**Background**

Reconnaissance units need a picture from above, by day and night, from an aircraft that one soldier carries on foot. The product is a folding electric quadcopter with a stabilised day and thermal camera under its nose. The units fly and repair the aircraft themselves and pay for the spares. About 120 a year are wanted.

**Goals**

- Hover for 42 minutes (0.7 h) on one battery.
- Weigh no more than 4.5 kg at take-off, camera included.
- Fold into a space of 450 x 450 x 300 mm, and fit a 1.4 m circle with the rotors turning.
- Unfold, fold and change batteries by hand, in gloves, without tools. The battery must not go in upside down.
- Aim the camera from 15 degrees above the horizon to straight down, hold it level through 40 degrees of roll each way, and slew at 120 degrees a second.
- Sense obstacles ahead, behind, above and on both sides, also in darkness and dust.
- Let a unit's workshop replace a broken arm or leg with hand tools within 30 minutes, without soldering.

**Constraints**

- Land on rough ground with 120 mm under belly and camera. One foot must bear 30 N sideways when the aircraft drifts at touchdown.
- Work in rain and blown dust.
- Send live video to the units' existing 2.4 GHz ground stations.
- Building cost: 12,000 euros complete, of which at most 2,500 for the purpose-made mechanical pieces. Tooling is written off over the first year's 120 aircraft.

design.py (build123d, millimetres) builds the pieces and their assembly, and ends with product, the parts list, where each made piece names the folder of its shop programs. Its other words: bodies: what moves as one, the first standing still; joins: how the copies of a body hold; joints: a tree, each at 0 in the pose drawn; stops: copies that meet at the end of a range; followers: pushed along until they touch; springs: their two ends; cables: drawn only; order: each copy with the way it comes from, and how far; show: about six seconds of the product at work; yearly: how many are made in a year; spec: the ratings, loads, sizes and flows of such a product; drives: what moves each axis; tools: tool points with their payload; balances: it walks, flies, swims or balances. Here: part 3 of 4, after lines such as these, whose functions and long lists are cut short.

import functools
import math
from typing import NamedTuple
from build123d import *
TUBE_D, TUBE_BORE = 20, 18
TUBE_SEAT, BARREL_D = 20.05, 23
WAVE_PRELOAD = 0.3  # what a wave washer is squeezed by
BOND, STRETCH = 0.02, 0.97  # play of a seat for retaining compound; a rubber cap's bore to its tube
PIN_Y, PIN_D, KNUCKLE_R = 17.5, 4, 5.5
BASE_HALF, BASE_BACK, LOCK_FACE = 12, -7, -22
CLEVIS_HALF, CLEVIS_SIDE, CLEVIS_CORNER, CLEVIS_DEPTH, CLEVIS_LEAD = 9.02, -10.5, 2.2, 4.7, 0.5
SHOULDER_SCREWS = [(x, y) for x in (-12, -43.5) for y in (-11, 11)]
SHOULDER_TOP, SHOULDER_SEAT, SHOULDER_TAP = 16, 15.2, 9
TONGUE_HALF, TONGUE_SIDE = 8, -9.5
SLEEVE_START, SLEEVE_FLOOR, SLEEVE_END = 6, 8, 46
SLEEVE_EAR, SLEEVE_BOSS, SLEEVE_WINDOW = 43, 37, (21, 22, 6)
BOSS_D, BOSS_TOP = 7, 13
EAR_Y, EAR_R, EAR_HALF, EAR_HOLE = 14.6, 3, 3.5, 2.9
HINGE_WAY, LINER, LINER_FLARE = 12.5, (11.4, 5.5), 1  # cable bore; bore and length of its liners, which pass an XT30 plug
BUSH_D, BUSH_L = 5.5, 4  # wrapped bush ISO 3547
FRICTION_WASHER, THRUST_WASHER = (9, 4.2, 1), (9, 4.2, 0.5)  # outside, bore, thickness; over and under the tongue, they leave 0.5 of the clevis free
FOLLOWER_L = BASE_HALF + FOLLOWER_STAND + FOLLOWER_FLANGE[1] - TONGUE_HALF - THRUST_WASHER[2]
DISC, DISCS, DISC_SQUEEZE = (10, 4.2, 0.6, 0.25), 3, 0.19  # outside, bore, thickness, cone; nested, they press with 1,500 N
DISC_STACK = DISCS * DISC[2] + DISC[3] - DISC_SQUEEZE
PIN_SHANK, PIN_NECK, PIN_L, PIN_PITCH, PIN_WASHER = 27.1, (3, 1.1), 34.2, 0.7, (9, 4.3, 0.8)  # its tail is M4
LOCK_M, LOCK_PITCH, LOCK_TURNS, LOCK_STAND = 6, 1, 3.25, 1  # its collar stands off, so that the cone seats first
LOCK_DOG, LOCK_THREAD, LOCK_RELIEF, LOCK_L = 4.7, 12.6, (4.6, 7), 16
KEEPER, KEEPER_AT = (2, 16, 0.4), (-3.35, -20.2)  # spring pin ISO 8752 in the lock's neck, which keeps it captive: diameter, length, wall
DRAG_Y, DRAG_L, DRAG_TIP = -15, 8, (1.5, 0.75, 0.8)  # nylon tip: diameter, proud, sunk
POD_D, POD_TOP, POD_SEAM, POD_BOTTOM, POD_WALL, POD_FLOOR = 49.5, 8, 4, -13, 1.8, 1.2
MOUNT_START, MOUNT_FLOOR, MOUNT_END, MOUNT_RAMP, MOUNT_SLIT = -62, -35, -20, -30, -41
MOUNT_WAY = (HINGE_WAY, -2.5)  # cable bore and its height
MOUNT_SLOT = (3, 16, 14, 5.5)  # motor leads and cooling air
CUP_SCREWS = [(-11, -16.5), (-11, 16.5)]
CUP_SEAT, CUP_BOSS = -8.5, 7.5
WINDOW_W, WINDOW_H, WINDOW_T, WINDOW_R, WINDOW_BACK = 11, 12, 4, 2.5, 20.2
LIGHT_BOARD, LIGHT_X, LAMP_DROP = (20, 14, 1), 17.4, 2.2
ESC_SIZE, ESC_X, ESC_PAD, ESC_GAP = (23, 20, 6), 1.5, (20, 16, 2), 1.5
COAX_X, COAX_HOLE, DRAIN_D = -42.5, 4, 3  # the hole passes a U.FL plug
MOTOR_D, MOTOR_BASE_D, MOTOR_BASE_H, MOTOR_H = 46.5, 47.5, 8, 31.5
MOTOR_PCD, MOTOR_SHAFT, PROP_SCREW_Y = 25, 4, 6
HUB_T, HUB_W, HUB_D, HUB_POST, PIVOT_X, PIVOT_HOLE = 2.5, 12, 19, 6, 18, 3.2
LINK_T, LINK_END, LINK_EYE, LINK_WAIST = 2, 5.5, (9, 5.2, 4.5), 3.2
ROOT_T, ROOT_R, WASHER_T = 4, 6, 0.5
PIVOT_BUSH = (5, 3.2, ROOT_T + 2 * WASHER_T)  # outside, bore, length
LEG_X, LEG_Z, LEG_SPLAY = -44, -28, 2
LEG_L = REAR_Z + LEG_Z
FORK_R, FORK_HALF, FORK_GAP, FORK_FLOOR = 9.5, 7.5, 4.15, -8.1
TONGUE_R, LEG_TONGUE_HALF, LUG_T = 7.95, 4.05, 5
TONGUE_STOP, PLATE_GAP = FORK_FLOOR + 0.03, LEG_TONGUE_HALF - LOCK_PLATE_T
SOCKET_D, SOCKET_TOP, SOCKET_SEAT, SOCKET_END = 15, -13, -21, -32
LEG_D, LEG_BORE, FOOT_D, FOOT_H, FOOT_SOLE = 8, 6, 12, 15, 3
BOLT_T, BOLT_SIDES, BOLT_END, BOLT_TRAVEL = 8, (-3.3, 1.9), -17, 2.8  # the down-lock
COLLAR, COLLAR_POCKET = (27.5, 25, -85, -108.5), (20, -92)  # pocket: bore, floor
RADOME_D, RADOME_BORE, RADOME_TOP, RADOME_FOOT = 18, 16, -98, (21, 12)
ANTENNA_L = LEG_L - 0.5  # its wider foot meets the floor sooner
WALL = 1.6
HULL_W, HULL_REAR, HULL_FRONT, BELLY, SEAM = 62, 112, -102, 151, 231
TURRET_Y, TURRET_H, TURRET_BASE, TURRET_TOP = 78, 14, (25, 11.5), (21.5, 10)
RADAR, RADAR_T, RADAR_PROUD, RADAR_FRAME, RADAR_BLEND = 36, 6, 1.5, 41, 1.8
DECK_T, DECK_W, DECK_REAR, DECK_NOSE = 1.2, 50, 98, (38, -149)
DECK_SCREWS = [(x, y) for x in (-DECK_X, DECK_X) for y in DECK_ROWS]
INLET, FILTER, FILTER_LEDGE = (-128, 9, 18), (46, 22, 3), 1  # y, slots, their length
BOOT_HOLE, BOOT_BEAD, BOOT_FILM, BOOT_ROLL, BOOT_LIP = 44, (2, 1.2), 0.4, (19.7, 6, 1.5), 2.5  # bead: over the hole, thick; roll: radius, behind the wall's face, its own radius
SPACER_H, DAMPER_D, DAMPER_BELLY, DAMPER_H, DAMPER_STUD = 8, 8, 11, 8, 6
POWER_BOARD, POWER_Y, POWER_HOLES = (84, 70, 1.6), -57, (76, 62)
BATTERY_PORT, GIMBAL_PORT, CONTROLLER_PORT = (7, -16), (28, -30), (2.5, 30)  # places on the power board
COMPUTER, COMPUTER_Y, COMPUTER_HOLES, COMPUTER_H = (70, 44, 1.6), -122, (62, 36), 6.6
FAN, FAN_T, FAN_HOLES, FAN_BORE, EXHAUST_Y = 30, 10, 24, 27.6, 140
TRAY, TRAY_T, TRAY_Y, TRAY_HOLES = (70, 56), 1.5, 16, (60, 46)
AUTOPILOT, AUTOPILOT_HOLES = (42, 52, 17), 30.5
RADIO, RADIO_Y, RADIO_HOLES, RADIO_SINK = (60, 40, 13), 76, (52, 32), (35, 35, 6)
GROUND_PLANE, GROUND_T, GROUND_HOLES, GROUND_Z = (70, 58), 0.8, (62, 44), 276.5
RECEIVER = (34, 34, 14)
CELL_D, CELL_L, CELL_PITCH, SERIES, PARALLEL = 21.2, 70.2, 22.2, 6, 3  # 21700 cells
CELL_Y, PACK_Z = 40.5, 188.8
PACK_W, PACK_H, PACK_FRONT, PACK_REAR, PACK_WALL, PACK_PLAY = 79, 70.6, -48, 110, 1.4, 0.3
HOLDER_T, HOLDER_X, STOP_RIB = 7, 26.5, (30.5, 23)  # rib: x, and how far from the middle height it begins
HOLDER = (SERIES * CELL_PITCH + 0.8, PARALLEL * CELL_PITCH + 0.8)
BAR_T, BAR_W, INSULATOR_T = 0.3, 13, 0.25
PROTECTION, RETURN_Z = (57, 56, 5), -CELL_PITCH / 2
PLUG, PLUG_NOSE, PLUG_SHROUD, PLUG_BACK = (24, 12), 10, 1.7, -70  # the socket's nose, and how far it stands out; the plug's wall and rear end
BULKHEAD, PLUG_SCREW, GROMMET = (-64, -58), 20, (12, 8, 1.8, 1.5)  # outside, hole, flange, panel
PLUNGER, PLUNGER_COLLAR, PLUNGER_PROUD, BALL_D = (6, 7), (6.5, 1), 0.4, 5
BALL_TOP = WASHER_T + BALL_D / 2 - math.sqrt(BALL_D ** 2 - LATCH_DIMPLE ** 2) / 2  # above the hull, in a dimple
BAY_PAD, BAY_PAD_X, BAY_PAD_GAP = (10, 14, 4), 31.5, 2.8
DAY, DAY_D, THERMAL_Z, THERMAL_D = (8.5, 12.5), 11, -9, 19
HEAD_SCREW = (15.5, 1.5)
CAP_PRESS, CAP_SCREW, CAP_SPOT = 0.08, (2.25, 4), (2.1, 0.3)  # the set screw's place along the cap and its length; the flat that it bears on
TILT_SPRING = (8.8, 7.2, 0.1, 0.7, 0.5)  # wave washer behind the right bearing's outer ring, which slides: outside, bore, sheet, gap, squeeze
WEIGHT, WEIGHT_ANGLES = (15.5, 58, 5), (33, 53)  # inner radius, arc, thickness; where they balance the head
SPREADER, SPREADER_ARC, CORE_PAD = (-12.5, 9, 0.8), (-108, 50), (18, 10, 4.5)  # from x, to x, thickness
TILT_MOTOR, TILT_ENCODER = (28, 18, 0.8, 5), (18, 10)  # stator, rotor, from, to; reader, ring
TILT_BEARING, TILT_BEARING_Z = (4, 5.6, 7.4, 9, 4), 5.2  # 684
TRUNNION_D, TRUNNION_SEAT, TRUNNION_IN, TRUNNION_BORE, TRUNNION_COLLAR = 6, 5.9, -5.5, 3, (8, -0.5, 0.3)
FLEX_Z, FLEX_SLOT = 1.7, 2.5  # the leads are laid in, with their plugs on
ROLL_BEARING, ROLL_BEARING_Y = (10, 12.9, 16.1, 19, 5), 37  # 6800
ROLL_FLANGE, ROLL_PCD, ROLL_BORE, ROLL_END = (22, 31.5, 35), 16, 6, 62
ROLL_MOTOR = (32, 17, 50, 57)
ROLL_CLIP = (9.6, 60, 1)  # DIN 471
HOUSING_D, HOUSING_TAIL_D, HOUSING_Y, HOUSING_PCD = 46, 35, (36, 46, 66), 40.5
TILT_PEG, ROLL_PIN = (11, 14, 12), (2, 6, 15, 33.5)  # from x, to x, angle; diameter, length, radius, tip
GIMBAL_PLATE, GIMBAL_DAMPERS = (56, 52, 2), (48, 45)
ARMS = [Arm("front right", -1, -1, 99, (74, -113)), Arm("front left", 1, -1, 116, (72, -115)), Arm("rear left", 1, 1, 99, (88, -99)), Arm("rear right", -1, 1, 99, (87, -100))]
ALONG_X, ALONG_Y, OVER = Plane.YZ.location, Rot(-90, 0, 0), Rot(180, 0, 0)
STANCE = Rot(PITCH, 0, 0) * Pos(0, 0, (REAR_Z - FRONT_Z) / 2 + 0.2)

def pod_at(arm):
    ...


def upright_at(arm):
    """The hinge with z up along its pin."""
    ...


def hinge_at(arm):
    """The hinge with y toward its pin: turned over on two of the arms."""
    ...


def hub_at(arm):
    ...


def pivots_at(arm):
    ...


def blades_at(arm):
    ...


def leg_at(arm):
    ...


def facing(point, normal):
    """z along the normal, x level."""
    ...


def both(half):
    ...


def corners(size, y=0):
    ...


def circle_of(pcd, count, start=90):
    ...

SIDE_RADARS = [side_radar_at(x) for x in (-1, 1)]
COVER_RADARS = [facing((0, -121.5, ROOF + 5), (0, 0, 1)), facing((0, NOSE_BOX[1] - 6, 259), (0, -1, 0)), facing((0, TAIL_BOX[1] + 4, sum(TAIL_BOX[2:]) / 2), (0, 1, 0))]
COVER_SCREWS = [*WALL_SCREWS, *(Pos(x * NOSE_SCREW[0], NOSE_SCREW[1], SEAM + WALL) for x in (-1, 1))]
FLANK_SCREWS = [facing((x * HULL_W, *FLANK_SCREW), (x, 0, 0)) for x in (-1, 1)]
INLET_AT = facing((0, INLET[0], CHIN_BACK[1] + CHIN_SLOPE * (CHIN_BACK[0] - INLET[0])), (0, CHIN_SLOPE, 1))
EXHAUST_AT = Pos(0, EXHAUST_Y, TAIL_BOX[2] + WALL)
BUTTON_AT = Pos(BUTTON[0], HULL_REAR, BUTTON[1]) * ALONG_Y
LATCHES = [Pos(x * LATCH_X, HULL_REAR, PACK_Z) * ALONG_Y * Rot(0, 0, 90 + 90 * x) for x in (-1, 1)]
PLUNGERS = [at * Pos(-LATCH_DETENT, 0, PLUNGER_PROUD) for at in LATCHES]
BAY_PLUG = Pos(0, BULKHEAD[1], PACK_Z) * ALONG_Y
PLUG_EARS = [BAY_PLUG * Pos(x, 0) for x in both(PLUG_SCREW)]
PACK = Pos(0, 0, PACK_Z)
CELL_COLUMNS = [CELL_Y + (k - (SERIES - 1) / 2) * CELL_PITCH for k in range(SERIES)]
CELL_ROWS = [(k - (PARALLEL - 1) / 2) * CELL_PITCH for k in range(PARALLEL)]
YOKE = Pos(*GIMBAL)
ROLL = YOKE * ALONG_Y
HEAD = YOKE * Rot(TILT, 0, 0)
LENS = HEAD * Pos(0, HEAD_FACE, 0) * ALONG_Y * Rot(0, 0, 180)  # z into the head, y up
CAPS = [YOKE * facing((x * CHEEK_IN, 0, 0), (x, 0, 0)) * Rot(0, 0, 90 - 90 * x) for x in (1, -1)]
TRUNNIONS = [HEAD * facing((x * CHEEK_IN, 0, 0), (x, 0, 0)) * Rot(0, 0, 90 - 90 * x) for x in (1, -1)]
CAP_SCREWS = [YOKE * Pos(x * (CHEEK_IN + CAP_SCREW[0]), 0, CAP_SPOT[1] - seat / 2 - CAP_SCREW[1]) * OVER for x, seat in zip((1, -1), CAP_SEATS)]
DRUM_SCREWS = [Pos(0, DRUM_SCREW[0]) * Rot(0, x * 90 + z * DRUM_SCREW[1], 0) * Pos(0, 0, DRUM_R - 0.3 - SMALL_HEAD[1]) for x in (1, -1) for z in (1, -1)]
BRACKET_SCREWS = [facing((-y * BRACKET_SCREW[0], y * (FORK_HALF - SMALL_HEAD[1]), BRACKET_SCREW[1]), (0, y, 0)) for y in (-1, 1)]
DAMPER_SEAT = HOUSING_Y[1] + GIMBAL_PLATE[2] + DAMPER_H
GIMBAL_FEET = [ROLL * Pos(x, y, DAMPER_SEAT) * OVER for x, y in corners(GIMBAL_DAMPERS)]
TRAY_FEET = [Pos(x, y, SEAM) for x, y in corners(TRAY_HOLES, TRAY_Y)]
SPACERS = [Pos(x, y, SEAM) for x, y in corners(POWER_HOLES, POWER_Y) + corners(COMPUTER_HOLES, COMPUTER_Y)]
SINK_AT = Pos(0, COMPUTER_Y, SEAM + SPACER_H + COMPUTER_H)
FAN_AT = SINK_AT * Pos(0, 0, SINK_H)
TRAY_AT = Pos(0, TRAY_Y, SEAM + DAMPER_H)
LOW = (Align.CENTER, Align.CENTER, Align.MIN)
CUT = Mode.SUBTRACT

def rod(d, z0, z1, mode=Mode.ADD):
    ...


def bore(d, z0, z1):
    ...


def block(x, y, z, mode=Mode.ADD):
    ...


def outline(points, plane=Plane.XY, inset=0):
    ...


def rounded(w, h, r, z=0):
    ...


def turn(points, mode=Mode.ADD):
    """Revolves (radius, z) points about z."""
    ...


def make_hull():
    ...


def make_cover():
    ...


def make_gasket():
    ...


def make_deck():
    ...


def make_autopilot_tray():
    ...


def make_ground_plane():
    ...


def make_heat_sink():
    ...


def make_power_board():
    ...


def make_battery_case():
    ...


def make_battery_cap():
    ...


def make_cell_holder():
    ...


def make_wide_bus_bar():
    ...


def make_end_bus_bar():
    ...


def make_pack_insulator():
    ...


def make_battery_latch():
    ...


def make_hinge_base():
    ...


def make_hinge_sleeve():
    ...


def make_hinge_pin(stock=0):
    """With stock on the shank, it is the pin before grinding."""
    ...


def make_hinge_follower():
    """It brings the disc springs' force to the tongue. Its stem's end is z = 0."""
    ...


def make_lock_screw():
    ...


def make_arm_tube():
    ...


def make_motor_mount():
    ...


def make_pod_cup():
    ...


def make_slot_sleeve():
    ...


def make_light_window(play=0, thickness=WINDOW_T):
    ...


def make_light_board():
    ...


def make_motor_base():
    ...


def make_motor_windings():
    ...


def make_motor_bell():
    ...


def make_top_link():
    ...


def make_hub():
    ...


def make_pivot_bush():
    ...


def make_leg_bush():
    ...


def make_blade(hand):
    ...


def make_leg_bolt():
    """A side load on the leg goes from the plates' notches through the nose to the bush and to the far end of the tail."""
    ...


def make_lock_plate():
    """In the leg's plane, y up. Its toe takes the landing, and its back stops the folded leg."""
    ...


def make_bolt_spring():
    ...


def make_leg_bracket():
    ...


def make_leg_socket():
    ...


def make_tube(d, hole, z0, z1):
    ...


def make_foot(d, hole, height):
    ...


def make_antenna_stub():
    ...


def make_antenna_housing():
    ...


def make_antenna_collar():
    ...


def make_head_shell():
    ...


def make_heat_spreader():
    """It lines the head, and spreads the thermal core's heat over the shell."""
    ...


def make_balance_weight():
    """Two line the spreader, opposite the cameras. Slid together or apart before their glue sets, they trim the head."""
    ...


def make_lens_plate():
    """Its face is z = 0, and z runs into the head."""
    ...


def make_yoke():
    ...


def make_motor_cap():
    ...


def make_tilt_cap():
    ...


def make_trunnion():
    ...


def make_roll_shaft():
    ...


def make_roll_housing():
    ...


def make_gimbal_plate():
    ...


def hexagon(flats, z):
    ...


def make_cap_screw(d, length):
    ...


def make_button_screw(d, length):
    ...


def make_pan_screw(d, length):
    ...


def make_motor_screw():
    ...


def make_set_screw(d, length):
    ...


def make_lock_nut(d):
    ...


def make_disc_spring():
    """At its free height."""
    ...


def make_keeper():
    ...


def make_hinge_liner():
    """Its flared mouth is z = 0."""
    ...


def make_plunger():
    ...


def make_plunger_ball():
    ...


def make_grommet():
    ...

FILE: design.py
def make_gimbal_boot():
    """The wall's outer face is z = 0. Its rolled film leaves the gimbal free on its dampers."""
    hole, (over, bead), (middle, behind, roll) = BOOT_HOLE / 2, BOOT_BEAD, BOOT_ROLL
    with BuildPart() as boot:
        with BuildSketch(Plane.XZ):
            with Locations((middle, 0)):
                SlotCenterPoint((0, 0), (0, behind), 2 * roll)
                SlotCenterPoint((0, 0), (0, behind), 2 * (roll - BOOT_FILM), mode=CUT)
                Rectangle(4 * roll, 4 * behind, align=(Align.CENTER, Align.MAX), mode=CUT)
            inner = middle + roll - BOOT_FILM
            Polygon((inner, -bead), (hole + over, -bead), (hole + over, 0), (hole, 0), (hole, WALL), (hole + over, WALL), (hole + over, WALL + bead), (inner, WALL + bead), align=None)
            lip, outer = STRETCH * HOUSING_TAIL_D / 2, middle - roll + BOOT_FILM
            Polygon((lip + 0.8, 0), (outer, 0), (outer, BOOT_LIP), (lip, BOOT_LIP), (lip, 0.8), align=None)
        revolve(axis=Axis.Z)
    return boot.part


def make_gimbal_controller():
    """Its potting shuts the end of the roll housing and of the hollow shaft."""
    with BuildPart() as controller:
        rod(HOUSING_TAIL_D, 0, 4)
        bore(10, 0, 3.2)
    return controller.part


def make_outer_ring(bearing):
    _, inner, outer, d, width = bearing
    with BuildPart() as ring:
        rod(d, 0, width)
        bore(outer, 0, width)
        rod(outer, 0.3, width - 0.3)  # balls and shields
        bore(inner + 0.1, 0, width)
    return ring.part


def make_roll_circlip():
    inner, lug, back, hole, wide, gap = ROLL_CLIP[0] / 2, 3.3, 1.8, 1.5, 3, 2.4
    across = (gap + wide) / 2
    with BuildPart() as ring:
        with BuildSketch() as flat:
            with Locations((0, 0.2 * back)):
                Circle(inner + 0.8 * back)
            with Locations(*((x, -0.6 * inner) for x in both(across))):
                Rectangle(wide, inner + lug, align=(Align.CENTER, Align.MAX))
            Circle(inner + lug, mode=Mode.INTERSECT)
            Circle(inner, mode=CUT)
            Rectangle(gap, inner + 2 * lug, align=(Align.CENTER, Align.MAX), mode=CUT)
            fillet(flat.vertices(), 0.15 * back)
            with Locations(*((x, -math.sqrt((inner + lug - hole) ** 2 - across ** 2)) for x in both(across))):
                Circle(hole / 2, mode=CUT)  # for the pliers
        extrude(amount=ROLL_CLIP[2])
    return ring.part


def make_wave_washer(d, hole, sheet, gap, preload=WAVE_PRELOAD):
    """At its free height, in the middle of the gap that squeezes it."""
    wave, turns = (gap + preload - sheet) / 2, [math.radians(10 * n) for n in range(36)]
    rims = [Edge.make_spline([(r * math.cos(a), r * math.sin(a), (gap - sheet) / 2 + wave * math.cos(3 * a)) for a in turns], periodic=True) for r in (hole / 2, d / 2)]
    with BuildPart() as washer:
        extrude(Face.make_surface_from_curves(*rims), sheet, dir=(0, 0, 1))
    return washer.part


def make_hinge_bush():
    with BuildPart() as bush:
        rod(BUSH_D, 0, BUSH_L)
        chamfer(bush.edges().filter_by(GeomType.CIRCLE), 0.5, 0.5 * math.tan(math.radians(20)), reference=bush.faces().filter_by(GeomType.CYLINDER)[0])
        bore(PIN_D, 0, BUSH_L)
        chamfer(bush.edges().filter_by(GeomType.CIRCLE).filter_by(lambda e: abs(e.radius - PIN_D / 2) < 0.01), 0.15)
        block(both(0.072), (-BUSH_D, 0), (0, BUSH_L), CUT)  # the strip's joint
    return bush.part


def make_drag_screw():
    tip_d, proud, sunk = DRAG_TIP
    with BuildPart() as screw:
        rod(3, proud, DRAG_L)
        chamfer(screw.edges().filter_by(GeomType.CIRCLE), 0.3)
        bore(tip_d, proud, proud + sunk)
        extrude(hexagon(1.5, DRAG_L), -1.8, mode=CUT)
    return screw.part


def make_drag_tip():
    tip_d, proud, sunk = DRAG_TIP
    with BuildPart() as tip:
        rod(tip_d, 0, proud + sunk)
        chamfer(tip.edges().sort_by(Axis.Z)[0], 0.08 * tip_d)
    return tip.part


def make_dowel(d, length):
    with BuildPart() as dowel:
        rod(d, 0, length)
        chamfer(dowel.edges().filter_by(GeomType.CIRCLE), 0.1 * d)
    return dowel.part


def make_pad(size):
    with BuildPart() as pad:
        Box(*size, align=LOW)
    return pad.part


def make_damper():
    """A hollow ball between two plates."""
    plate, belly = DAMPER_D / 2, DAMPER_BELLY / 2
    with BuildPart() as damper:
        with BuildSketch(Plane.XZ):
            with BuildLine():
                Polyline((plate, DAMPER_H - 1), (plate, DAMPER_H), (0, DAMPER_H), (0, -DAMPER_STUD), (1.5, -DAMPER_STUD), (1.5, 0), (plate, 0), (plate, 1))
                ThreePointArc((plate, 1), (belly, DAMPER_H / 2), (plate, DAMPER_H - 1))
            make_face()
        revolve(axis=Axis.Z)
        bore(3, DAMPER_H - 4.2, DAMPER_H)
    return damper.part


def make_radio_sink():
    width, length, height = RADIO_SINK
    with BuildPart() as sink:
        block(both(width / 2), both(length / 2), (0, 1.2))
        with GridLocations((width - 0.8) / 9, 0, 10, 1):
            block(both(0.4), both(length / 2), (0, height))
    return sink.part


def make_module(size, r=1.5, holes=()):
    """A cased unit on z = 0, with its tapped holes underneath."""
    with BuildPart() as module:
        extrude(rounded(*size[:2], r), size[2])
        chamfer(module.edges().group_by(Axis.Z)[-1], min(0.8, r / 2))
        for hole in holes:
            with Locations(hole):
                bore(3, 0, 5)
    return module.part


def make_computer():
    with BuildPart() as computer:
        extrude(rounded(*COMPUTER[:2], 3), COMPUTER[2])
        block(both(24), both(19), (COMPUTER[2], COMPUTER_H))
        for x in (-1, 1):
            block((x * 28, x * 34), both(12), (COMPUTER[2], COMPUTER[2] + 4.2))  # sockets
        with Locations(*corners(COMPUTER_HOLES)):
            bore(3.2, 0, COMPUTER[2])
    return computer.part


def make_fan_frame():
    with BuildPart() as frame:
        extrude(rounded(FAN, FAN, 2.5), FAN_T)
        bore(FAN_BORE, 0, FAN_T)
        rod(16, 0, 1.8)
        with PolarLocations(0, 3):
            block((7, FAN / 2 - 0.6), both(1.5), (0, 1.8))
        rod(3, 1.8, 7)
        with Locations(*corners((FAN_HOLES, FAN_HOLES))):
            bore(3.2, 0, FAN_T)
    return frame.part


def make_fan_rotor():
    with BuildPart() as rotor:
        rod(16, 2.2, FAN_T - 0.5)
        with PolarLocations(10.2, 7), Locations(Pos(0, 0, 5.8) * Rot(40, 0, 0)):
            Box(5.4, 7, 0.7)
        bore(3.05, 2.2, 7.05)
    return rotor.part


def make_safety_button():
    with BuildPart() as button:
        turn([(0, -18), (5, -18), (5, -10), (6, -10), (6, 0), (7, 0), (7, 1.5), (4.5, 1.5), (4.5, 3), (0, 3)])
    return button.part


def make_button_nut():
    with BuildPart() as nut:
        extrude(hexagon(14, 0), 2.5)
        bore(12, 0, 2.5)
    return nut.part


def make_cell():
    with BuildPart() as cell:
        rod(CELL_D, -CELL_L / 2, CELL_L / 2 - 0.6)
        rod(10, CELL_L / 2 - 0.6, CELL_L / 2)
    return cell.part


def plug_outline(grow, z):
    """Two cut corners polarise it."""
    w, h, key = PLUG[0] / 2, PLUG[1] / 2, 3
    return outline([(-w, -h), (w - key, -h), (w, key - h), (w, h - key), (w - key, h), (-w, h)], Plane.XY.offset(z), -grow)


def plug_contacts(play, z0, z1, mode):
    """Two for the current, and two for the pack's data."""
    for d, pitch in ((4.5, (2 * BATTERY_PORT[0], 0, 2, 1)), (1, (0, 4, 1, 2))):
        with GridLocations(*pitch):
            rod(d + play, z0, z1, mode)


def make_pack_socket():
    """Its nose is z = 0, and its back is soldered to the protection board."""
    length = CELL_Y - HOLDER[0] / 2 - PROTECTION[2] - PACK_FRONT + PLUG_NOSE
    with BuildPart() as socket:
        extrude(plug_outline(0, 0), length, dir=(0, 0, 1))
        chamfer(socket.edges().group_by(Axis.Z)[0], 0.8)
        plug_contacts(0.1, 0, 9, CUT)
    return socket.part

def make_bay_plug():
    """The bulkhead's face is z = 0. The shroud takes the socket's nose before the pins meet it."""
    _, hole, flange, panel = GROMMET
    floor, mouth = PACK_FRONT - PLUG_NOSE - BULKHEAD[1] - 0.3, PACK_FRONT - BULKHEAD[1] - 0.8
    with BuildPart() as plug:
        block(both(PLUG[0] / 2), both(PLUG[1] / 2), (PLUG_BACK - BULKHEAD[1], 1))
        extrude(rounded(PLUG[0] + 2 * PLUG_SHROUD, PLUG[1] + 2 * PLUG_SHROUD, 1, 0.5), mouth - 0.5)
        with BuildSketch(Plane.XY.offset(flange)):
            SlotCenterToCenter(2 * PLUG_SCREW, hole + 4)
        extrude(amount=panel)
        with GridLocations(2 * PLUG_SCREW, 0, 2, 1):
            bore(hole, 0, mouth)
        loft([plug_outline(grow, z) for grow, z in ((0.15, floor), (0.15, mouth - 1.5), (1.1, mouth))], ruled=True, mode=CUT)
        plug_contacts(0, floor, floor + 7, Mode.ADD)
    return plug.part


def make_camera(barrel_d, side, barrel_l, depth):
    with BuildPart() as camera:
        rod(barrel_d, 0, barrel_l)
        block(both(side / 2), both(side / 2), (barrel_l, depth))
    return camera.part


def make_disc(d, z0, z1):
    with BuildPart() as disc:
        rod(d, z0, z1)
    return disc.part


def make_stator(d, rotor_d, z0, z1, slots):
    with BuildPart() as stator:
        rod(d, z0, z1)
        bore(rotor_d + 0.6, z0, z1)
        with PolarLocations(0, slots):
            block((rotor_d / 2, d / 2 - 1.2), both(0.5), (z0, z1), CUT)
    return stator.part


def make_roll_reader():
    with BuildPart() as reader:
        rod(ROLL_MOTOR[0], ROLL_MOTOR[3] + 1, ROLL_CLIP[1])
        bore(ROLL_MOTOR[1] + 1, 0, ROLL_END)
        block((0, ROLL_MOTOR[0]), both(3), (0, ROLL_END), CUT)  # the stator's lead passes here
    return reader.part


def make_roll_rotor():
    with BuildPart() as rotor:
        rod(ROLL_MOTOR[1], *ROLL_MOTOR[2:])
        rod(ROLL_BEARING[0] + 2.4, ROLL_BEARING_Y + 2 * ROLL_BEARING[4], ROLL_MOTOR[2])
        bore(ROLL_BEARING[0], 0, ROLL_END)
    return rotor.part


# ---- Assembly
PODS, UPRIGHTS, HINGES, HUBS, LEGS = ([place(arm) for arm in ARMS] for place in (pod_at, upright_at, hinge_at, hub_at, leg_at))
MOTORS = [at * Pos(0, 0, POD_TOP) for at in PODS]
PIVOTS = [at for arm in ARMS for at in pivots_at(arm)]
PINS = [at * Pos(0, arm.side * PIN_Y) for at, arm in zip(UPRIGHTS, ARMS)]
BUSH_SEATS = [at * side * Pos(0, 0, TONGUE_HALF) for at in PINS for side in (Location(), OVER)]
HINGE_FOLLOWERS = [at * Pos(0, 0, THRUST_WASHER[2]) for at in BUSH_SEATS[1::2]]
PIN_TAILS = [at * Pos(0, 0, FOLLOWER_L) for at in HINGE_FOLLOWERS]
HINGE_LINERS = [at * facing((-CLEVIS_DEPTH, 0, 0), (x, 0, 0)) for at in HINGES for x in (1, -1)]
LINERS = [seat for hinge, pod in zip(HINGES, PODS) for seat in (hinge * Pos(SLEEVE_FLOOR - LINER[1], 0), pod * Pos(MOUNT_FLOOR, 0, MOUNT_WAY[1]), pod * Pos(MOUNT_END - LINER[1], 0, MOUNT_WAY[1]))]
LOCKS = [at * Pos(0, LOCK_FACE - LOCK_STAND) * Rot(90, 0, 0) for at in HINGES]
DRAGS = [at * Pos(0, arm.side * DRAG_Y, LOCK_M / 2) for at, arm in zip(UPRIGHTS, ARMS)]
SLEEVE_EARS = [at * Pos(SLEEVE_EAR, arm.side * EAR_Y) for at, arm in zip(UPRIGHTS, ARMS)]
MOUNT_EARS = [at * Pos(LEG_X, y) for at in PODS for y in both(EAR_Y)]
LEG_PIVOTS = [at * Rot(90 * arm.x, 0, 0) for at, arm in zip(LEGS, ARMS)]  # heads toward the nose
PLAIN_LEGS, ANTENNA = LEGS[:3], LEGS[3]
BOLT_FLOORS = [at * Pos(sum(BOLT_SIDES) / 2, 0, BOLT_END - BOLT_TRAVEL) for at in LEGS]
BRACKETS = [pod * Pos(LEG_X, 0, LEG_Z) for pod in PODS]
LOCK_PLATES = [at * Pos(0, y) * Plane.XZ.location for at in BRACKETS for y in (-PLATE_GAP, LEG_TONGUE_HALF)]
PLATE_SCREWS, SMALL_SCREWS = [bracket * at for bracket in BRACKETS for at in BRACKET_SCREWS], [YOKE * at for at in DRUM_SCREWS]
PACK_SIDE = [PACK * Pos(0, CELL_Y) * facing((0, 0, 0), (x, 0, 0)) for x in (1, -1)]
BARS = [(x, (CELL_COLUMNS[k] + CELL_COLUMNS[k + 1]) / 2) for x, k in ((1, 0), (-1, 1), (1, 2), (-1, 3), (1, 4))]
ESCS = [at * Pos(ESC_X, 0, POD_SEAM - ESC_GAP) for at in PODS]
BOARD_Z = SPACER_H + POWER_BOARD[2]
DAYS = [LENS * Pos(x, DAY[1]) for x in both(DAY[0])]
THERMAL = LENS * Pos(0, THERMAL_Z)
SPREADER_AT = HEAD * Pos(SPREADER[0], 0) * ALONG_X * Rot(0, 0, SPREADER_ARC[0])
WEIGHTS = [HEAD * Pos(SPREADER[0] + n * (WEIGHT[2] + 0.2), 0) * ALONG_X * Rot(0, 0, angle) for n, angle in enumerate(WEIGHT_ANGLES)]
RECEIVER_AT = Pos(0, TURRET_Y, GROUND_Z)
RADIO_AT = Pos(0, RADIO_Y, SEAM)
AUTOPILOT_AT = TRAY_AT * Pos(0, 0, TRAY_T)
PROTECTION_AT = PACK * facing((0, CELL_Y - HOLDER[0] / 2, 0), (0, -1, 0))


def put(piece, places, then=Location()):
    return [STANCE * at * then * piece for at in places]


def one(piece, at=Location()):
    return STANCE * at * piece


def up(z):
    return Pos(0, 0, z)


if __name__ == "__main__":
    bearing_bore, inner_ring, _, bearing_d, bearing_w = TILT_BEARING
    roll_bore, roll_inner, _, _, roll_w = ROLL_BEARING
    roll_seats = [ROLL * up(ROLL_BEARING_Y + k * roll_w) for k in (0, 1)]
    assembly = Compound(children=[
        one(make_hull()),  # Hull-1
        one(make_cover()),  # Cover-1
        one(make_gasket()),  # Gasket-1
        one(make_pad(FILTER), INLET_AT * up(FILTER_LEDGE)),  # Inlet filter-1
        one(make_gimbal_boot(), ROLL * up(DAMPER_SEAT)),  # Gimbal boot-1
        *put(make_pan_screw(2.2, 4.5), FLANK_SCREWS),  # Flank screw
        *put(make_tube(3, 2, -3, 0), COVER_SCREWS, up(-WALL)),  # Cover insert
        *put(make_pan_screw(2, 5), COVER_SCREWS),  # Cover screw
        *put(make_module((RADAR, RADAR, RADAR_T)), SIDE_RADARS + COVER_RADARS, up(-RADAR_T)),  # Radar
        one(make_safety_button(), BUTTON_AT),  # Safety button-1
        one(make_button_nut(), BUTTON_AT * up(-WALL - 2.5)),  # Button nut-1
        one(make_ground_plane(), RECEIVER_AT * up(-GROUND_T)),  # Ground plane-1
        one(make_module(RECEIVER, 8), RECEIVER_AT),  # Satellite receiver-1
        *put(make_pan_screw(2.2, 6.5), [RECEIVER_AT * Pos(x, y, -GROUND_T) * OVER for x, y in corners(GROUND_HOLES)]),  # Ground plane screw
        *put(make_tube(4, 3, -4, 0), [*(Pos(x, y, SEAM - DECK_T) for x, y in DECK_SCREWS), *GIMBAL_FEET, *LATCHES, *PLUG_EARS]),  # Hull insert
        one(make_deck(), up(SEAM - DECK_T)),  # Deck-1
        *put(make_button_screw(3, 6), [Pos(x, y, SEAM) for x, y in DECK_SCREWS]),  # Deck screw
        *put(make_tube(6, 3, 0, SPACER_H), SPACERS),  # Spacer
        *put(make_button_screw(3, 5), SPACERS, up(-DECK_T) * OVER),  # Spacer screw
        *put(make_button_screw(3, 5), SPACERS, up(BOARD_Z)),  # Board screw
        one(make_power_board(), Pos(0, POWER_Y, SEAM + SPACER_H)),  # Power board-1
        one(make_computer(), Pos(0, COMPUTER_Y, SEAM + SPACER_H)),  # Video computer-1
        one(make_heat_sink(), SINK_AT),  # Heat sink-1
        *put(make_fan_frame(), [FAN_AT, EXHAUST_AT]),  # Fan frame
        *put(make_fan_rotor(), [FAN_AT, EXHAUST_AT]),  # Fan rotor
        *put(make_button_screw(3, 16), [FAN_AT * Pos(x, y, FAN_T) for x, y in corners((FAN_HOLES, FAN_HOLES))]),  # Fan screw
        one(make_module(RADIO, 3, corners(RADIO_HOLES)), RADIO_AT),  # Radio-1
        one(make_radio_sink(), RADIO_AT * up(RADIO[2])),  # Radio heat sink-1
        *put(make_button_screw(3, 5), [RADIO_AT * Pos(x, y, -DECK_T) * OVER for x, y in corners(RADIO_HOLES)]),  # Radio screw
        *put(make_damper(), TRAY_FEET),  # Damper
        *put(make_damper(), GIMBAL_FEET),  # Gimbal damper
        *put(make_lock_nut(3), TRAY_FEET, up(-DECK_T) * OVER),  # Damper nut
        *put(make_button_screw(3, 5), [*(at * up(DAMPER_H + TRAY_T) for at in TRAY_FEET), *(at * up(DAMPER_H + GIMBAL_PLATE[2]) for at in GIMBAL_FEET)]),  # Damper screw
        one(make_autopilot_tray(), TRAY_AT),  # Autopilot tray-1
        one(make_module(AUTOPILOT, 4, corners((AUTOPILOT_HOLES, AUTOPILOT_HOLES))), AUTOPILOT_AT),  # Flight controller-1
        *put(make_button_screw(3, 5), [TRAY_AT * Pos(x, y) * OVER for x, y in corners((AUTOPILOT_HOLES, AUTOPILOT_HOLES))]),  # Autopilot screw
        one(make_bay_plug(), BAY_PLUG),  # Bay plug-1
        *put(make_grommet(), PLUG_EARS),  # Plug grommet
        *put(make_button_screw(3, 10), PLUG_EARS, up(PIVOT_BUSH[2] + 0.8)),  # Plug screw
        *put(make_pad(BAY_PAD), [PACK * Pos(x, PACK_FRONT - BAY_PAD_GAP) * ALONG_Y for x in both(BAY_PAD_X)]),  # Bay pad

        one(make_battery_case(), PACK),  # Battery case-1
        one(make_battery_cap(), PACK),  # Battery cap-1
        *put(make_cell_holder(), PACK_SIDE, up(HOLDER_X)),  # Cell holder
        *put(make_cell(), [PACK * facing((0, y, z), (-(-1) ** k, 0, 0)) for k, y in enumerate(CELL_COLUMNS) for z in CELL_ROWS]),  # Cell
        *put(make_wide_bus_bar(), [PACK * facing((x * CELL_L / 2, y, 0), (x, 0, 0)) for x, y in BARS]),  # Wide bus bar
        *put(make_end_bus_bar(), [PACK * facing((-CELL_L / 2, y, 0), (-1, 0, 0)) for y in (CELL_COLUMNS[0], CELL_COLUMNS[-1])]),  # End bus bar
        one(make_module(PROTECTION), PROTECTION_AT),  # Protection board-1
        *put(make_pack_insulator(), PACK_SIDE, up(CELL_L / 2 + BAR_T)),  # Pack insulator
        one(make_pack_socket(), PACK * Pos(0, PACK_FRONT - PLUG_NOSE) * ALONG_Y),  # Pack socket-1
        *put(make_battery_latch(), LATCHES, up(WASHER_T)),  # Battery latch
        *put(make_tube(9, 3.2, 0, 0.8), LATCHES + PLUG_EARS, up(PIVOT_BUSH[2])),  # Latch washer
        *put(make_button_screw(3, 10), LATCHES, up(PIVOT_BUSH[2] + 0.8)),  # Latch screw
        *put(make_plunger(), PLUNGERS),  # Plunger
        *put(make_plunger_ball(), PLUNGERS, up(BALL_TOP - PLUNGER_PROUD - BALL_D / 2)),  # Plunger ball

        *put(make_hinge_base(), HINGES),  # Hinge base
        *put(make_button_screw(3, 10), [at * Pos(x, y, SHOULDER_SEAT) for at in UPRIGHTS for x, y in SHOULDER_SCREWS]),  # Shoulder screw
        *put(make_hinge_pin(), PINS, up(BASE_HALF)),  # Hinge pin
        *put(make_hinge_follower(), HINGE_FOLLOWERS),  # Hinge follower
        *put(make_disc_spring(), [at * up(n * DISC[2] - DISC_SQUEEZE / 2) for at in PIN_TAILS for n in range(DISCS)]),  # Hinge spring
        *put(make_tube(*PIN_WASHER[:2], 0, PIN_WASHER[2]), PIN_TAILS, up(DISC_STACK)),  # Pin washer
        *put(make_lock_nut(PIN_D), PIN_TAILS, up(DISC_STACK + PIN_WASHER[2])),  # Pin nut
        *put(make_lock_screw(), LOCKS, Rot(0, 0, 20)),  # Lock screw
        *put(make_keeper(), HINGES, Pos(*KEEPER_AT)),  # Lock keeper
        *put(make_drag_screw(), DRAGS),  # Drag screw
        *put(make_drag_tip(), DRAGS),  # Drag tip
        *put(make_hinge_sleeve(), HINGES),  # Hinge sleeve
        *put(make_hinge_bush(), BUSH_SEATS, up(-BUSH_L)),  # Hinge bush
        *put(make_tube(*FRICTION_WASHER[:2], 0, FRICTION_WASHER[2]), BUSH_SEATS[::2]),  # Friction washer
        *put(make_tube(*THRUST_WASHER[:2], 0, THRUST_WASHER[2]), BUSH_SEATS[1::2]),  # Thrust washer
        *put(make_hinge_liner(), HINGE_LINERS),  # Hinge liner
        *put(make_tube(HINGE_WAY - 0.1, LINER[0], 0, LINER[1]), LINERS, ALONG_X),  # Cable liner
        *put(make_button_screw(3, 4), UPRIGHTS, Pos(SLEEVE_BOSS, 0, BOSS_TOP)),  # Locating screw
        *put(make_cap_screw(2.5, 10), SLEEVE_EARS, up(EAR_HALF)),  # Sleeve screw
        *put(make_lock_nut(2.5), SLEEVE_EARS, up(-EAR_HALF) * OVER),  # Sleeve nut
        *put(make_arm_tube(), PODS),  # Arm tube
        *put(make_motor_mount(), PODS),  # Motor mount
        one(make_tube(COAX_HOLE + 0.3, 1.5, 0.25 - BARREL_D / 2, -TUBE_BORE / 2), PODS[3] * Pos(COAX_X, 0)),  # Antenna lead sleeve-1
        *put(make_slot_sleeve(), PODS, Pos(*MOUNT_SLOT[:2], POD_SEAM)),  # Slot sleeve
        *put(make_set_screw(3, 4), PODS, Pos(LEG_X, 0, BOSS_TOP)),  # Mount set screw
        *put(make_cap_screw(2.5, 16), MOUNT_EARS, up(EAR_HALF)),  # Pinch screw
        *put(make_lock_nut(2.5), MOUNT_EARS, up(-EAR_HALF - LUG_T) * OVER),  # Pinch nut
        *put(make_module(ESC_SIZE), ESCS, OVER),  # Speed controller
        *put(make_pad(ESC_PAD), ESCS),  # Thermal pad
        *put(make_pod_cup(), PODS),  # Pod cup
        *put(make_button_screw(2.5, 16), [at * Pos(x, y, CUP_SEAT) * OVER for at in PODS for x, y in CUP_SCREWS]),  # Cup screw
        *put(make_light_window(), PODS, Pos(WINDOW_BACK, 0, POD_BOTTOM) * ALONG_X),  # Light window
        *put(make_light_board(), PODS, Pos(LIGHT_X, 0, POD_BOTTOM + POD_FLOOR + LIGHT_BOARD[1] / 2) * ALONG_X),  # Light board
        *put(make_motor_base(), MOTORS),  # Motor base
        *put(make_motor_windings(), MOTORS),  # Motor windings
        *put(make_tube(bearing_d, bearing_bore, 0, bearing_w), [at * up(z) for at in MOTORS for z in (1, 17)]),  # Motor bearing
        *put(make_motor_bell(), HUBS, up(-MOTOR_H)),  # Motor bell
        *put(make_motor_screw(), [at * Pos(x, y, POD_SEAM) * OVER for at in PODS for x, y in circle_of(MOTOR_PCD, 4, 45)]),  # Motor screw
        *put(make_hub(), HUBS),  # Hub
        *put(make_cap_screw(3, 6), [at * Pos(0, y, HUB_T) for at in HUBS for y in both(PROP_SCREW_Y)]),  # Hub screw
        *put(make_top_link(), HUBS, up(HUB_T + PIVOT_BUSH[2])),  # Top link
        *put(make_pivot_bush(), PIVOTS + LATCHES + PLUG_EARS),  # Pivot bush
        *put(make_tube(10, 5.3, 0, WASHER_T), PIVOTS + LATCHES),  # Slip washer
        *put(make_wave_washer(9.5, 5.2, 0.15, WASHER_T), PIVOTS, up(WASHER_T + ROOT_T)),  # Wave washer
        *put(make_button_screw(3, 14), PIVOTS, up(PIVOT_BUSH[2] + LINK_T)),  # Blade screw
        *put(make_lock_nut(3), PIVOTS, up(-HUB_T) * OVER),  # Blade nut
        *put(make_blade(1), [at for arm in ARMS if arm.hand > 0 for at in blades_at(arm)]),  # Anticlockwise blade
        *put(make_blade(-1), [at for arm in ARMS if arm.hand < 0 for at in blades_at(arm)]),  # Clockwise blade

        *put(make_leg_bracket(), BRACKETS),  # Leg bracket
        *put(make_lock_plate(), LOCK_PLATES),  # Lock plate
        *put(make_pan_screw(2.2, 13), PLATE_SCREWS),  # Plate screw
        *put(make_leg_socket(), LEGS),  # Leg socket
        *put(make_leg_bush(), LEG_PIVOTS, up(-FORK_GAP)),  # Leg bush
        *put(make_button_screw(3, 20), LEG_PIVOTS, up(FORK_HALF)),  # Leg screw
        *put(make_lock_nut(3), LEG_PIVOTS, up(-FORK_HALF) * OVER),  # Leg nut
        *put(make_leg_bolt(), LEGS),  # Leg bolt
        *put(make_bolt_spring(), BOLT_FLOORS),  # Bolt spring
        *put(make_tube(LEG_D, LEG_BORE, FOOT_SOLE - LEG_L, SOCKET_SEAT), PLAIN_LEGS),  # Leg tube
        *put(make_foot(FOOT_D, LEG_D, FOOT_H), PLAIN_LEGS, up(-LEG_L)),  # Foot
        one(make_antenna_stub(), ANTENNA),  # Antenna stub-1
        one(make_antenna_housing(), ANTENNA),  # Antenna housing-1
        one(make_antenna_collar(), ANTENNA),  # Antenna collar-1
        one(make_disc(8, RADOME_TOP - 48, COLLAR[2] + 12), ANTENNA),  # Dipole-1
        one(make_tube(RADOME_D, RADOME_BORE, FOOT_SOLE - ANTENNA_L, RADOME_TOP), ANTENNA),  # Radome-1
        one(make_foot(RADOME_FOOT[0], RADOME_D, RADOME_FOOT[1]), ANTENNA * up(-ANTENNA_L)),  # Antenna foot-1

        one(make_gimbal_plate(), ROLL * up(HOUSING_Y[1])),  # Gimbal plate-1
        one(make_roll_housing(), ROLL),  # Roll housing-1
        one(make_dowel(*ROLL_PIN[:2]), ROLL * Pos(0, *ROLL_PIN[2:])),  # Roll stop pin-1
        *put(make_cap_screw(2, 6), [ROLL * Pos(x, y, HOUSING_Y[1] + GIMBAL_PLATE[2]) for x, y in circle_of(HOUSING_PCD, 4, 0)]),  # Housing screw
        *put(make_outer_ring(ROLL_BEARING), roll_seats),  # Roll outer ring
        *put(make_tube(roll_inner, roll_bore, 0, roll_w), roll_seats),  # Roll inner ring
        one(make_roll_shaft(), ROLL),  # Roll shaft-1
        one(make_stator(*ROLL_MOTOR, 12), ROLL),  # Roll stator-1
        one(make_roll_rotor(), ROLL),  # Roll rotor-1
        one(make_tube(ROLL_MOTOR[1], roll_bore, ROLL_MOTOR[3], ROLL_CLIP[1]), ROLL),  # Roll encoder ring-1
        one(make_roll_reader(), ROLL),  # Roll encoder reader-1
        one(make_roll_circlip(), ROLL * up(ROLL_CLIP[1])),  # Roll circlip-1
        one(make_gimbal_controller(), ROLL * up(HOUSING_Y[2])),  # Gimbal controller-1
        one(make_yoke(), YOKE),  # Yoke-1
        *put(make_cap_screw(2, 6), [ROLL * Pos(x, y, ROLL_FLANGE[1] - 2.5) * OVER for x, y in circle_of(ROLL_PCD, 3)]),  # Yoke screw
        *put(make_pan_screw(2.2, 4.5), SMALL_SCREWS),  # Small screw
        one(make_motor_cap(), CAPS[0]),  # Motor cap-1
        one(make_tilt_cap(), CAPS[1]),  # Tilt cap-1
        one(make_wave_washer(*TILT_SPRING), CAPS[1] * up(TILT_BEARING_Z + bearing_w)),  # Tilt spring-1
        *put(make_trunnion(), TRUNNIONS),  # Trunnion
        *put(make_set_screw(2, CAP_SCREW[1]), CAP_SCREWS),  # Tilt cap screw
        *put(make_outer_ring(TILT_BEARING), CAPS, up(TILT_BEARING_Z)),  # Tilt outer ring
        *put(make_tube(inner_ring, bearing_bore, 0, bearing_w), CAPS, up(TILT_BEARING_Z)),  # Tilt inner ring
        one(make_stator(*TILT_MOTOR, 12), CAPS[0]),  # Tilt stator-1
        one(make_tube(TILT_MOTOR[1], TRUNNION_D, TRUNNION_COLLAR[2], TILT_MOTOR[3] - 0.4), CAPS[0]),  # Tilt rotor-1
        one(make_tube(TILT_ENCODER[0], TILT_ENCODER[1] + 0.6, FLEX_Z + 1.6, TILT_MOTOR[3]), CAPS[1]),  # Tilt encoder reader-1
        one(make_tube(TILT_ENCODER[1], TRUNNION_D, FLEX_Z + 1.3, TILT_MOTOR[3] - 0.4), CAPS[1]),  # Tilt encoder ring-1
        one(make_head_shell(), HEAD),  # Head shell-1
        one(make_heat_spreader(), SPREADER_AT),  # Heat spreader-1
        *put(make_balance_weight(), WEIGHTS),  # Balance weight
        one(make_pad(CORE_PAD), THERMAL * facing((0, -10.5, 17), (0, -1, 0))),  # Core pad-1
        one(make_lens_plate(), LENS),  # Lens plate-1
        *put(make_pan_screw(2.2, 13), [LENS * Pos(x, HEAD_SCREW[1], 1.4) * OVER for x in both(HEAD_SCREW[0])]),  # Head screw
        *put(make_disc(DAY_D, 1, 2), DAYS),  # Day window
        one(make_disc(THERMAL_D, 1, 2), THERMAL),  # Thermal window-1
        *put(make_camera(DAY_D, 11.5, 8, 15), DAYS, up(2.5)),  # Day camera
        one(make_camera(THERMAL_D, 21, 9, 20), THERMAL * up(2.5)),  # Thermal core-1
        one(make_module((18, 18, 2.5), 1), THERMAL * up(22.5)),  # Head sensor board-1
    ])


def made(folder, material, finish, **more):
    return {"folder": folder, "material": material, "finish": finish, **more}


def unit(name, material, finish, grams, **more):
    return {"bought": name, "material": material, "finish": finish, "grams": grams, **more}


def standard(name, finish="stainless steel"):
    return {"bought": name, "finish": finish}


def thread(d, pitch, start, end, male=False):
    return {"male": male, "d": d, "pitch": pitch, "from": list(start), "to": list(end)}


def tapped(points, z0, z1):
    return [thread(3, 0.5, (x, y, z0), (x, y, z1)) for x, y in points]


SHELL, BLACK, CARBON = "#333333 plastic", "black anodised", "#3a3a3a plastic"
MOTOR = "brushless outrunner motor 4011, 260 KV, shaft 4, 25.2 V 17 A, with coated windings and sealed bearings"
ROLL_MOTOR_NAME, TILT_MOTOR_NAME = "frameless torque motor 32 x 7, bore 10, 12 V, 0.04 N m", "frameless torque motor 28 x 4, bore 6, 12 V, 0.012 N m"
DRAG = "set screw with nylon tip M3 x 8, socket 1.5"
PLUNGER_NAME = "press-in ball plunger 6 x 7, collar 6.5, ball 5, stainless, 6 to 12 N"
CONNECTOR = "blind-mate battery connector 120 A, polarised, anti-spark, with two data pins"
PIECES = {
    "Hull": made("hull", "PA12", SHELL),
    "Cover": made("cover", "PA12", SHELL),
    "Deck": made("deck", "aluminium 5052-H32", "plain aluminium"),
    "Autopilot tray": made("autopilot_tray", "aluminium 5052-H32", "plain aluminium"),
    "Ground plane": made("ground_plane", "aluminium 5052-H32", "plain aluminium"),
    "Heat sink": made("heat_sink", "aluminium 6063-T6", BLACK),
    "Power board": made("power_board", "FR4", "green"),
    "Light board": made("light_board", "FR4", "green"),
    "Battery case": made("battery_case", "PA12", SHELL),
    "Battery cap": made("battery_cap", "PA12", SHELL),
    "Cell holder": made("cell_holder", "PA12", SHELL),
    "Wide bus bar": made("wide_bus_bar", "copper", "copper"),
    "End bus bar": made("end_bus_bar", "copper", "copper"),
    "Pack insulator": made("pack_insulator", "PET", "white plastic"),
    "Battery latch": made("battery_latch", "aluminium 7075-T6", BLACK),
    "Hinge base": made("hinge_base", "aluminium 7075-T6", BLACK, threads=[thread(LOCK_M, LOCK_PITCH, (0, LOCK_FACE, 0), (0, CLEVIS_SIDE, 0))]),
    "Hinge sleeve": made("hinge_sleeve", "aluminium 7075-T6", BLACK),
    "Hinge pin": made("hinge_pin", "stainless steel 420", "stainless steel", threads=[thread(PIN_D, PIN_PITCH, (0, 0, -PIN_SHANK - PIN_NECK[1]), (0, 0, -PIN_L), True)]),
    "Hinge follower": made("hinge_follower", "stainless steel 303", "stainless steel"),
    "Lock screw": made("lock_screw", "stainless steel 303", "stainless steel", threads=[thread(LOCK_M, LOCK_PITCH, (0, 0, -LOCK_RELIEF[1]), (0, 0, -LOCK_THREAD), True)]),
    "Motor mount": made("motor_mount", "aluminium 6061-T6", BLACK),
    "Pod cup": made("pod_cup", "PA12", SHELL),
    "Light window": made("light_window", "acrylic", "clear"),
    "Hub": made("hub", "aluminium 7075-T6", BLACK),
    "Top link": made("top_link", "aluminium 7075-T6", BLACK),
    "Pivot bush": made("pivot_bush", "brass C360", "brass"),
    "Leg bush": made("leg_bush", "brass C360", "brass"),
    "Leg bracket": made("leg_bracket", "PA12", SHELL),
    "Lock plate": made("lock_plate", "aluminium 7075-T6", BLACK),
    "Leg socket": made("leg_socket", "PA12", SHELL),
    "Leg bolt": made("leg_bolt", "aluminium 7075-T6", BLACK),
    "Bolt spring": made("bolt_spring", "stainless steel 304", "stainless steel"),
    "Antenna stub": made("antenna_stub", "aluminium 6061-T6", BLACK),
    "Antenna housing": made("antenna_housing", "PA12", SHELL),
    "Antenna collar": made("antenna_collar", "ABS", "white plastic"),
    "Gimbal plate": made("gimbal_plate", "aluminium 5052-H32", BLACK),
    "Roll housing": made("roll_housing", "aluminium 6061-T6", BLACK),
    "Roll shaft": made("roll_shaft", "aluminium 7075-T6", "plain aluminium"),
    "Yoke": made("yoke", "PA12", "#1e1e1e paint"),
    "Motor cap": made("motor_cap", "aluminium 6061-T6", BLACK),

    "Tilt cap": made("tilt_cap", "aluminium 6061-T6", BLACK),
    "Trunnion": made("trunnion", "aluminium 7075-T6", "plain aluminium"),
    "Head shell": made("head_shell", "PA12", "#1e1e1e paint"),
    "Heat spreader": made("heat_spreader", "aluminium 5052-H32", "plain aluminium"),
    "Balance weight": made("balance_weight", "brass C260", "brass"),
    "Lens plate": made("lens_plate", "PA12", "#1e1e1e paint"),

    "Arm tube": unit("carbon fibre tube 20 x 18 x 202, cut and drilled", "carbon fibre and epoxy", CARBON, 18.5),
    "Leg tube": unit("carbon fibre tube 8 x 6 x 133", "carbon fibre and epoxy", CARBON, 4.6),
    "Radome": unit("glass fibre tube 18 x 16 x 55.5", "glass fibre and epoxy", "#4c4c4c plastic", 6),
    "Anticlockwise blade": unit("folding propeller blade 18.5 x 6.5, anticlockwise", "carbon fibre on foam", "#424140 plastic", 11),
    "Clockwise blade": unit("folding propeller blade 18.5 x 6.5, clockwise", "carbon fibre on foam", "#424140 plastic", 11),
    "Foot": unit("rubber cap over tube dia. 8", "rubber", "black rubber", 1.3),
    "Antenna foot": unit("rubber cap over tube dia. 18", "rubber", "black rubber", 2.4),
    "Motor base": unit(MOTOR, "aluminium 7075", BLACK, 16, threads=tapped(circle_of(MOTOR_PCD, 4, 45), 0, 4.5)),
    "Motor windings": unit(MOTOR, "copper on silicon steel", "copper", 52),
    "Motor bearing": unit(MOTOR, "bearing steel", "steel", 1),
    "Motor bell": unit(MOTOR, "aluminium, steel and magnets", BLACK, 35, threads=tapped([(0, y) for y in both(PROP_SCREW_Y)], MOTOR_H, MOTOR_H - 4.5)),
    "Speed controller": unit("brushless speed controller 25.2 V 30 A, sensorless, motor current limited to 17 A, potted", "circuit board", "green", 9),
    "Radar": unit("obstacle radar module 60 GHz, 36 x 36, 5 V 0.5 W", "plastic and circuit board", "#484848 plastic", 10),
    "Satellite receiver": unit("satellite receiver with patch antenna and compass, 5 V 0.4 W", "ceramic and circuit board", "tan plastic", 26),
    "Video computer": unit("video computer module on carrier, 12 V 8 W", "circuit board", "green", 38),
    "Radio": unit("mesh radio module 2.4 GHz, 12 V 6 W", "aluminium case", "plain aluminium", 52, threads=tapped(corners(RADIO_HOLES), 0, 5)),
    "Flight controller": unit("flight controller with three inertial units, barometer and two supply sockets, 5 V 2.5 W", "aluminium case", "orange anodised", 42, threads=tapped(corners((AUTOPILOT_HOLES, AUTOPILOT_HOLES)), 0, 5)),
    "Fan frame": unit("axial fan with brushless motor 30 x 30 x 10, 5 V 0.7 W, 7 m3/h", "pbt, glass-filled", "black plastic", 5.2),
    "Fan rotor": unit("axial fan with brushless motor 30 x 30 x 10, 5 V 0.7 W, 7 m3/h", "pbt, glass-filled", "dark grey plastic", 3.6),
    "Safety button": unit("lit push button M12, IP67, 5 V", "aluminium", "red anodised", 6, threads=[thread(12, 0.75, (0, 0, 0), (0, 0, -10), True)]),
    "Button nut": unit("panel nut M12 x 0.75", "brass", "nickel", 1.1, threads=[thread(12, 0.75, (0, 0, 0), (0, 0, 2.5))]),
    "Cell": unit("lithium-ion cell 21700, 3.6 V 5 Ah 45 A, with insulating ring", "steel can", "#2f7d4f plastic", 69),
    "Protection board": unit("battery protection board 6S 100 A with balancer, 125 A fuse, thermistor and SMBus", "circuit board", "green", 36),
    "Pack socket": unit(f"socket of {CONNECTOR}", "PA6 and gilt brass", "black plastic", 13),
    "Bay plug": unit(f"panel plug of {CONNECTOR}", "PA6 and gilt brass", "black plastic", 13),
    "Plug grommet": unit("rubber grommet for an 8 mm hole, 8 x 5, 1.5 mm panel", "rubber", "black rubber", 0.5, flexible=True),
    "Radio heat sink": unit("self-adhesive heat sink 35 x 35 x 6", "aluminium", BLACK, 7.6),
    "Inlet filter": unit("reticulated filter foam 46 x 22 x 3, 30 ppi", "foam", "black rubber", 0.1),
    "Gimbal boot": unit("silicone bellows grommet for a 44 mm hole and a 35 mm tube, 1.6 mm panel, 30 Shore A", "silicone", "black rubber", 2.7, flexible=True),
    "Gasket": unit("self-adhesive EPDM foam strip 1.6 x 1, 940 long", "foam", "black rubber", 0.25),
    "Core pad": unit("soft thermal gap pad 18 x 10 x 4.5, tacky, 3 W/m K", "silicone", "grey rubber", 2),
    "Dipole": unit("sleeve dipole antenna 2.4 GHz, 50 ohm", "brass", "brass", 8),
    # On four of them the autopilot swings at 21 Hz and the gimbal at 20; the frame's lowest mode lies at 30 Hz, and the rotors shake at 52 Hz and more.
    **{name: unit(f"hollow silicone damping ball 11 x 8 M3, stud and tapped hole, {rate} N/mm", "silicone on steel plates", "black rubber", 1.3,
                  threads=[thread(3, 0.5, (0, 0, 0), (0, 0, -DAMPER_STUD), True), thread(3, 0.5, (0, 0, DAMPER_H), (0, 0, DAMPER_H - 4.2))])
       for name, rate in (("Damper", 0.25), ("Gimbal damper", 0.9))},
    "Spacer": unit("aluminium round spacer M3 x 8, threaded, outside 6", "aluminium", "plain aluminium", 0.46, threads=tapped([(0, 0)], 0, SPACER_H)),
    "Hinge bush": unit("wrapped composite bush 4 x 5.5 x 4", "mild steel strip with sintered bronze and PTFE lining", "tin-plated steel", 0.34),
    "Friction washer": unit("hard fibre washer 4.2 x 9 x 1, ground to 0.02", "phenolic laminate", "brown plastic", 0.07),
    "Thrust washer": unit("PTFE-faced thrust washer 4.2 x 9 x 0.5", "stainless steel with PTFE lining", "stainless steel", 0.17),
    "Thermal pad": unit("thermal gap pad 20 x 16 x 2, tacky, 3 W/m K", "silicone", "grey rubber", 1.6),
    "Bay pad": unit("self-adhesive foam pad 10 x 14 x 4", "foam", "black rubber", 0.08),
    "Slot sleeve": unit("silicone sleeve 11 x 10, cut to 4 and laid oval", "silicone", "black rubber", 0.08),
    "Slip washer": unit("ptfe washer M5, 5.3 x 10 x 0.5", "ptfe", "white plastic", 0.06),
    "Wave washer": unit("wave spring washer 5.2 x 9.5 x 0.15, for 5 mm shaft, 25 N", "stainless spring steel 301", "stainless steel", 0.06, flexible=True),
    "Hinge spring": unit("disc spring 10 x 4.2 x 0.6, 500 N", "spring steel 51CrV4", "zinc flake steel", 0.3, flexible=True),
    "Lock keeper": unit("slotted spring pin ISO 8752 2 x 16, heavy duty, 2.82 kN", "stainless spring steel 301", "stainless steel", 0.24, flexible=True),
    "Tilt spring": unit("wave spring washer 7.2 x 8.8 x 0.1, for bearing 684, 5 N", "stainless spring steel 301", "stainless steel", 0.02, flexible=True),
    "Latch washer": unit("large washer ISO 7093, 3.2 x 9 x 0.8", "stainless steel", "stainless steel", 0.35),
    "Cable liner": unit("nylon cable bush 12.4 x 11.4 x 5.5", "pa6", "black plastic", 0.12),
    "Hinge liner": unit("flared nylon cable bush 12.4 x 11.4 x 5.5", "pa6", "black plastic", 0.13),
    "Antenna lead sleeve": unit("slit silicone sleeve 4.3 x 1.5, cut to 2.3", "silicone", "black rubber", 0.03),
    "Tilt cap screw": unit("set screw M2 x 4, flat point, socket 0.9", "stainless steel", "stainless steel", 0.07, threads=[thread(2, -0.4, (0, 0, 0), (0, 0, -CAP_SCREW[1]), True)]),
    "Drag screw": unit(DRAG, "steel, 45H", "black steel", 0.28, threads=[thread(3, 0.5, (0, 0, DRAG_TIP[1]), (0, 0, DRAG_L), True)]),
    "Drag tip": unit(DRAG, "pa66", "white nylon", 0.003),
    "Plunger": unit(PLUNGER_NAME, "stainless steel", "stainless steel", 0.6),
    "Plunger ball": unit(PLUNGER_NAME, "hardened steel", "hardened steel", 0.5),
    "Roll stator": unit(ROLL_MOTOR_NAME, "copper on silicon steel", "copper", 22),
    "Roll rotor": unit(ROLL_MOTOR_NAME, "steel ring with neodymium magnets", "nickel", 8),
    "Tilt stator": unit(TILT_MOTOR_NAME, "copper on silicon steel", "copper", 10),
    "Tilt rotor": unit(TILT_MOTOR_NAME, "steel ring with neodymium magnets, on an aluminium hub", "nickel", 4.5),
    "Roll encoder ring": unit("magnetic encoder ring and reader 17, bore 10, absolute 14 bit, 3.3 V", "bonded ferrite", "black plastic", 1.6),
    "Roll encoder reader": unit("magnetic encoder ring and reader 17, bore 10, absolute 14 bit, 3.3 V", "circuit board", "green", 2),
    "Tilt encoder ring": unit("magnetic encoder ring and reader 10, bore 6, absolute 14 bit, 3.3 V", "bonded ferrite", "black plastic", 0.3),
    "Tilt encoder reader": unit("magnetic encoder ring and reader 10, bore 6, absolute 14 bit, 3.3 V", "circuit board", "green", 0.6),
    "Gimbal controller": unit("two-axis brushless gimbal controller 12 V 10 W, round, 35, potted", "circuit board", "green", 6.5),
    "Roll circlip": unit("shaft circlip DIN 471 10 x 1, groove 9.6 x 1.1", "spring steel", "blackened spring steel", 0.427, flexible=True),
    "Day window": unit("coated glass window 11 x 1", "glass", "clear", 0.24),
    "Thermal window": unit("coated germanium window 19 x 1", "germanium", "#8db6dc plastic", 1.5),
    "Day camera": unit("day camera module with lens, 3.3 V 0.4 W", "plastic and glass", "black plastic", 4),
    "Thermal core": unit("thermal camera core 640 x 512 with lens, 3.3 V 1 W", "aluminium and germanium", "dark grey anodised", 21),
    "Head sensor board": unit("inertial sensor and camera link module, 3.3 V 0.3 W", "circuit board", "green", 1.5),
    "Roll outer ring": standard("BEARING 6800", "steel"), "Roll inner ring": standard("BEARING 6800", "steel"),
    "Tilt outer ring": standard("BEARING 684", "steel"), "Tilt inner ring": standard("BEARING 684", "steel"),
    "Cover insert": standard("INSERT M2x3", "brass"), "Hull insert": standard("INSERT M3x4", "brass"),
    "Pin washer": standard("ISO7089 M4"), "Pin nut": standard("ISO10511 M4"), "Roll stop pin": standard("ISO2338 2x6"),
    "Cover screw": standard("ISO7045 M2x5"), "Ground plane screw": standard("TAPPING 2.2x6.5"), "Head screw": standard("TAPPING 2.2x13"),
    "Small screw": standard("TAPPING 2.2x4.5"), "Flank screw": standard("TAPPING 2.2x4.5"), "Plate screw": standard("TAPPING 2.2x13"), "Plug screw": standard("ISO7380 M3x10"),
    **{name: standard("ISO7380 M3x5") for name in ("Spacer screw", "Board screw", "Radio screw", "Damper screw", "Autopilot screw")},
    "Deck screw": standard("ISO7380 M3x6"), "Fan screw": standard("ISO7380 M3x16"), "Latch screw": standard("ISO7380 M3x10"), "Shoulder screw": standard("ISO7380 M3x10"),
    "Locating screw": standard("ISO7380 M3x4"), "Cup screw": standard("ISO7380 M2.5x16"), "Blade screw": standard("ISO7380 M3x14", "blackened steel"), "Leg screw": standard("ISO7380 M3x20"),
    "Sleeve screw": standard("ISO4762 M2.5x10"), "Pinch screw": standard("ISO4762 M2.5x16"), "Hub screw": standard("ISO4762 M3x6"), "Housing screw": standard("ISO4762 M2x6"),
    "Yoke screw": standard("ISO4762 M2x6"), "Motor screw": standard("ISO10642 M3x8"), "Mount set screw": standard("ISO4026 M3x4"),
    "Damper nut": standard("ISO10511 M3"), "Blade nut": standard("ISO10511 M3", "blackened steel"), "Leg nut": standard("ISO10511 M3"),
    "Sleeve nut": standard("ISO10511 M2.5"), "Pinch nut": standard("ISO10511 M2.5"),
}


def spot(at, point=(0, 0, 0)):
    return [round(v, 3) for v in (STANCE * at * Pos(*point)).position]


def way(at, heading=(0, 0, 1)):
    return [round(v, 6) for v in ((STANCE * at * Pos(*heading)).position - (STANCE * at).position).normalized()]


def copies(name, first, last=None):
    return [f"{name}-{n}" for n in range(first, (last or first) + 1)]


def on_arm(k, *names, each=1):
    """The copies of these pieces that belong to arm k."""
    return [copy for name in names for copy in copies(name, k * each + 1, (k + 1) * each)]


def singles(*names):
    return [f"{name}-1" for name in names]


def blades_of(k):
    return on_arm(k // 2, "Anticlockwise blade" if ARMS[k].hand > 0 else "Clockwise blade", each=2)
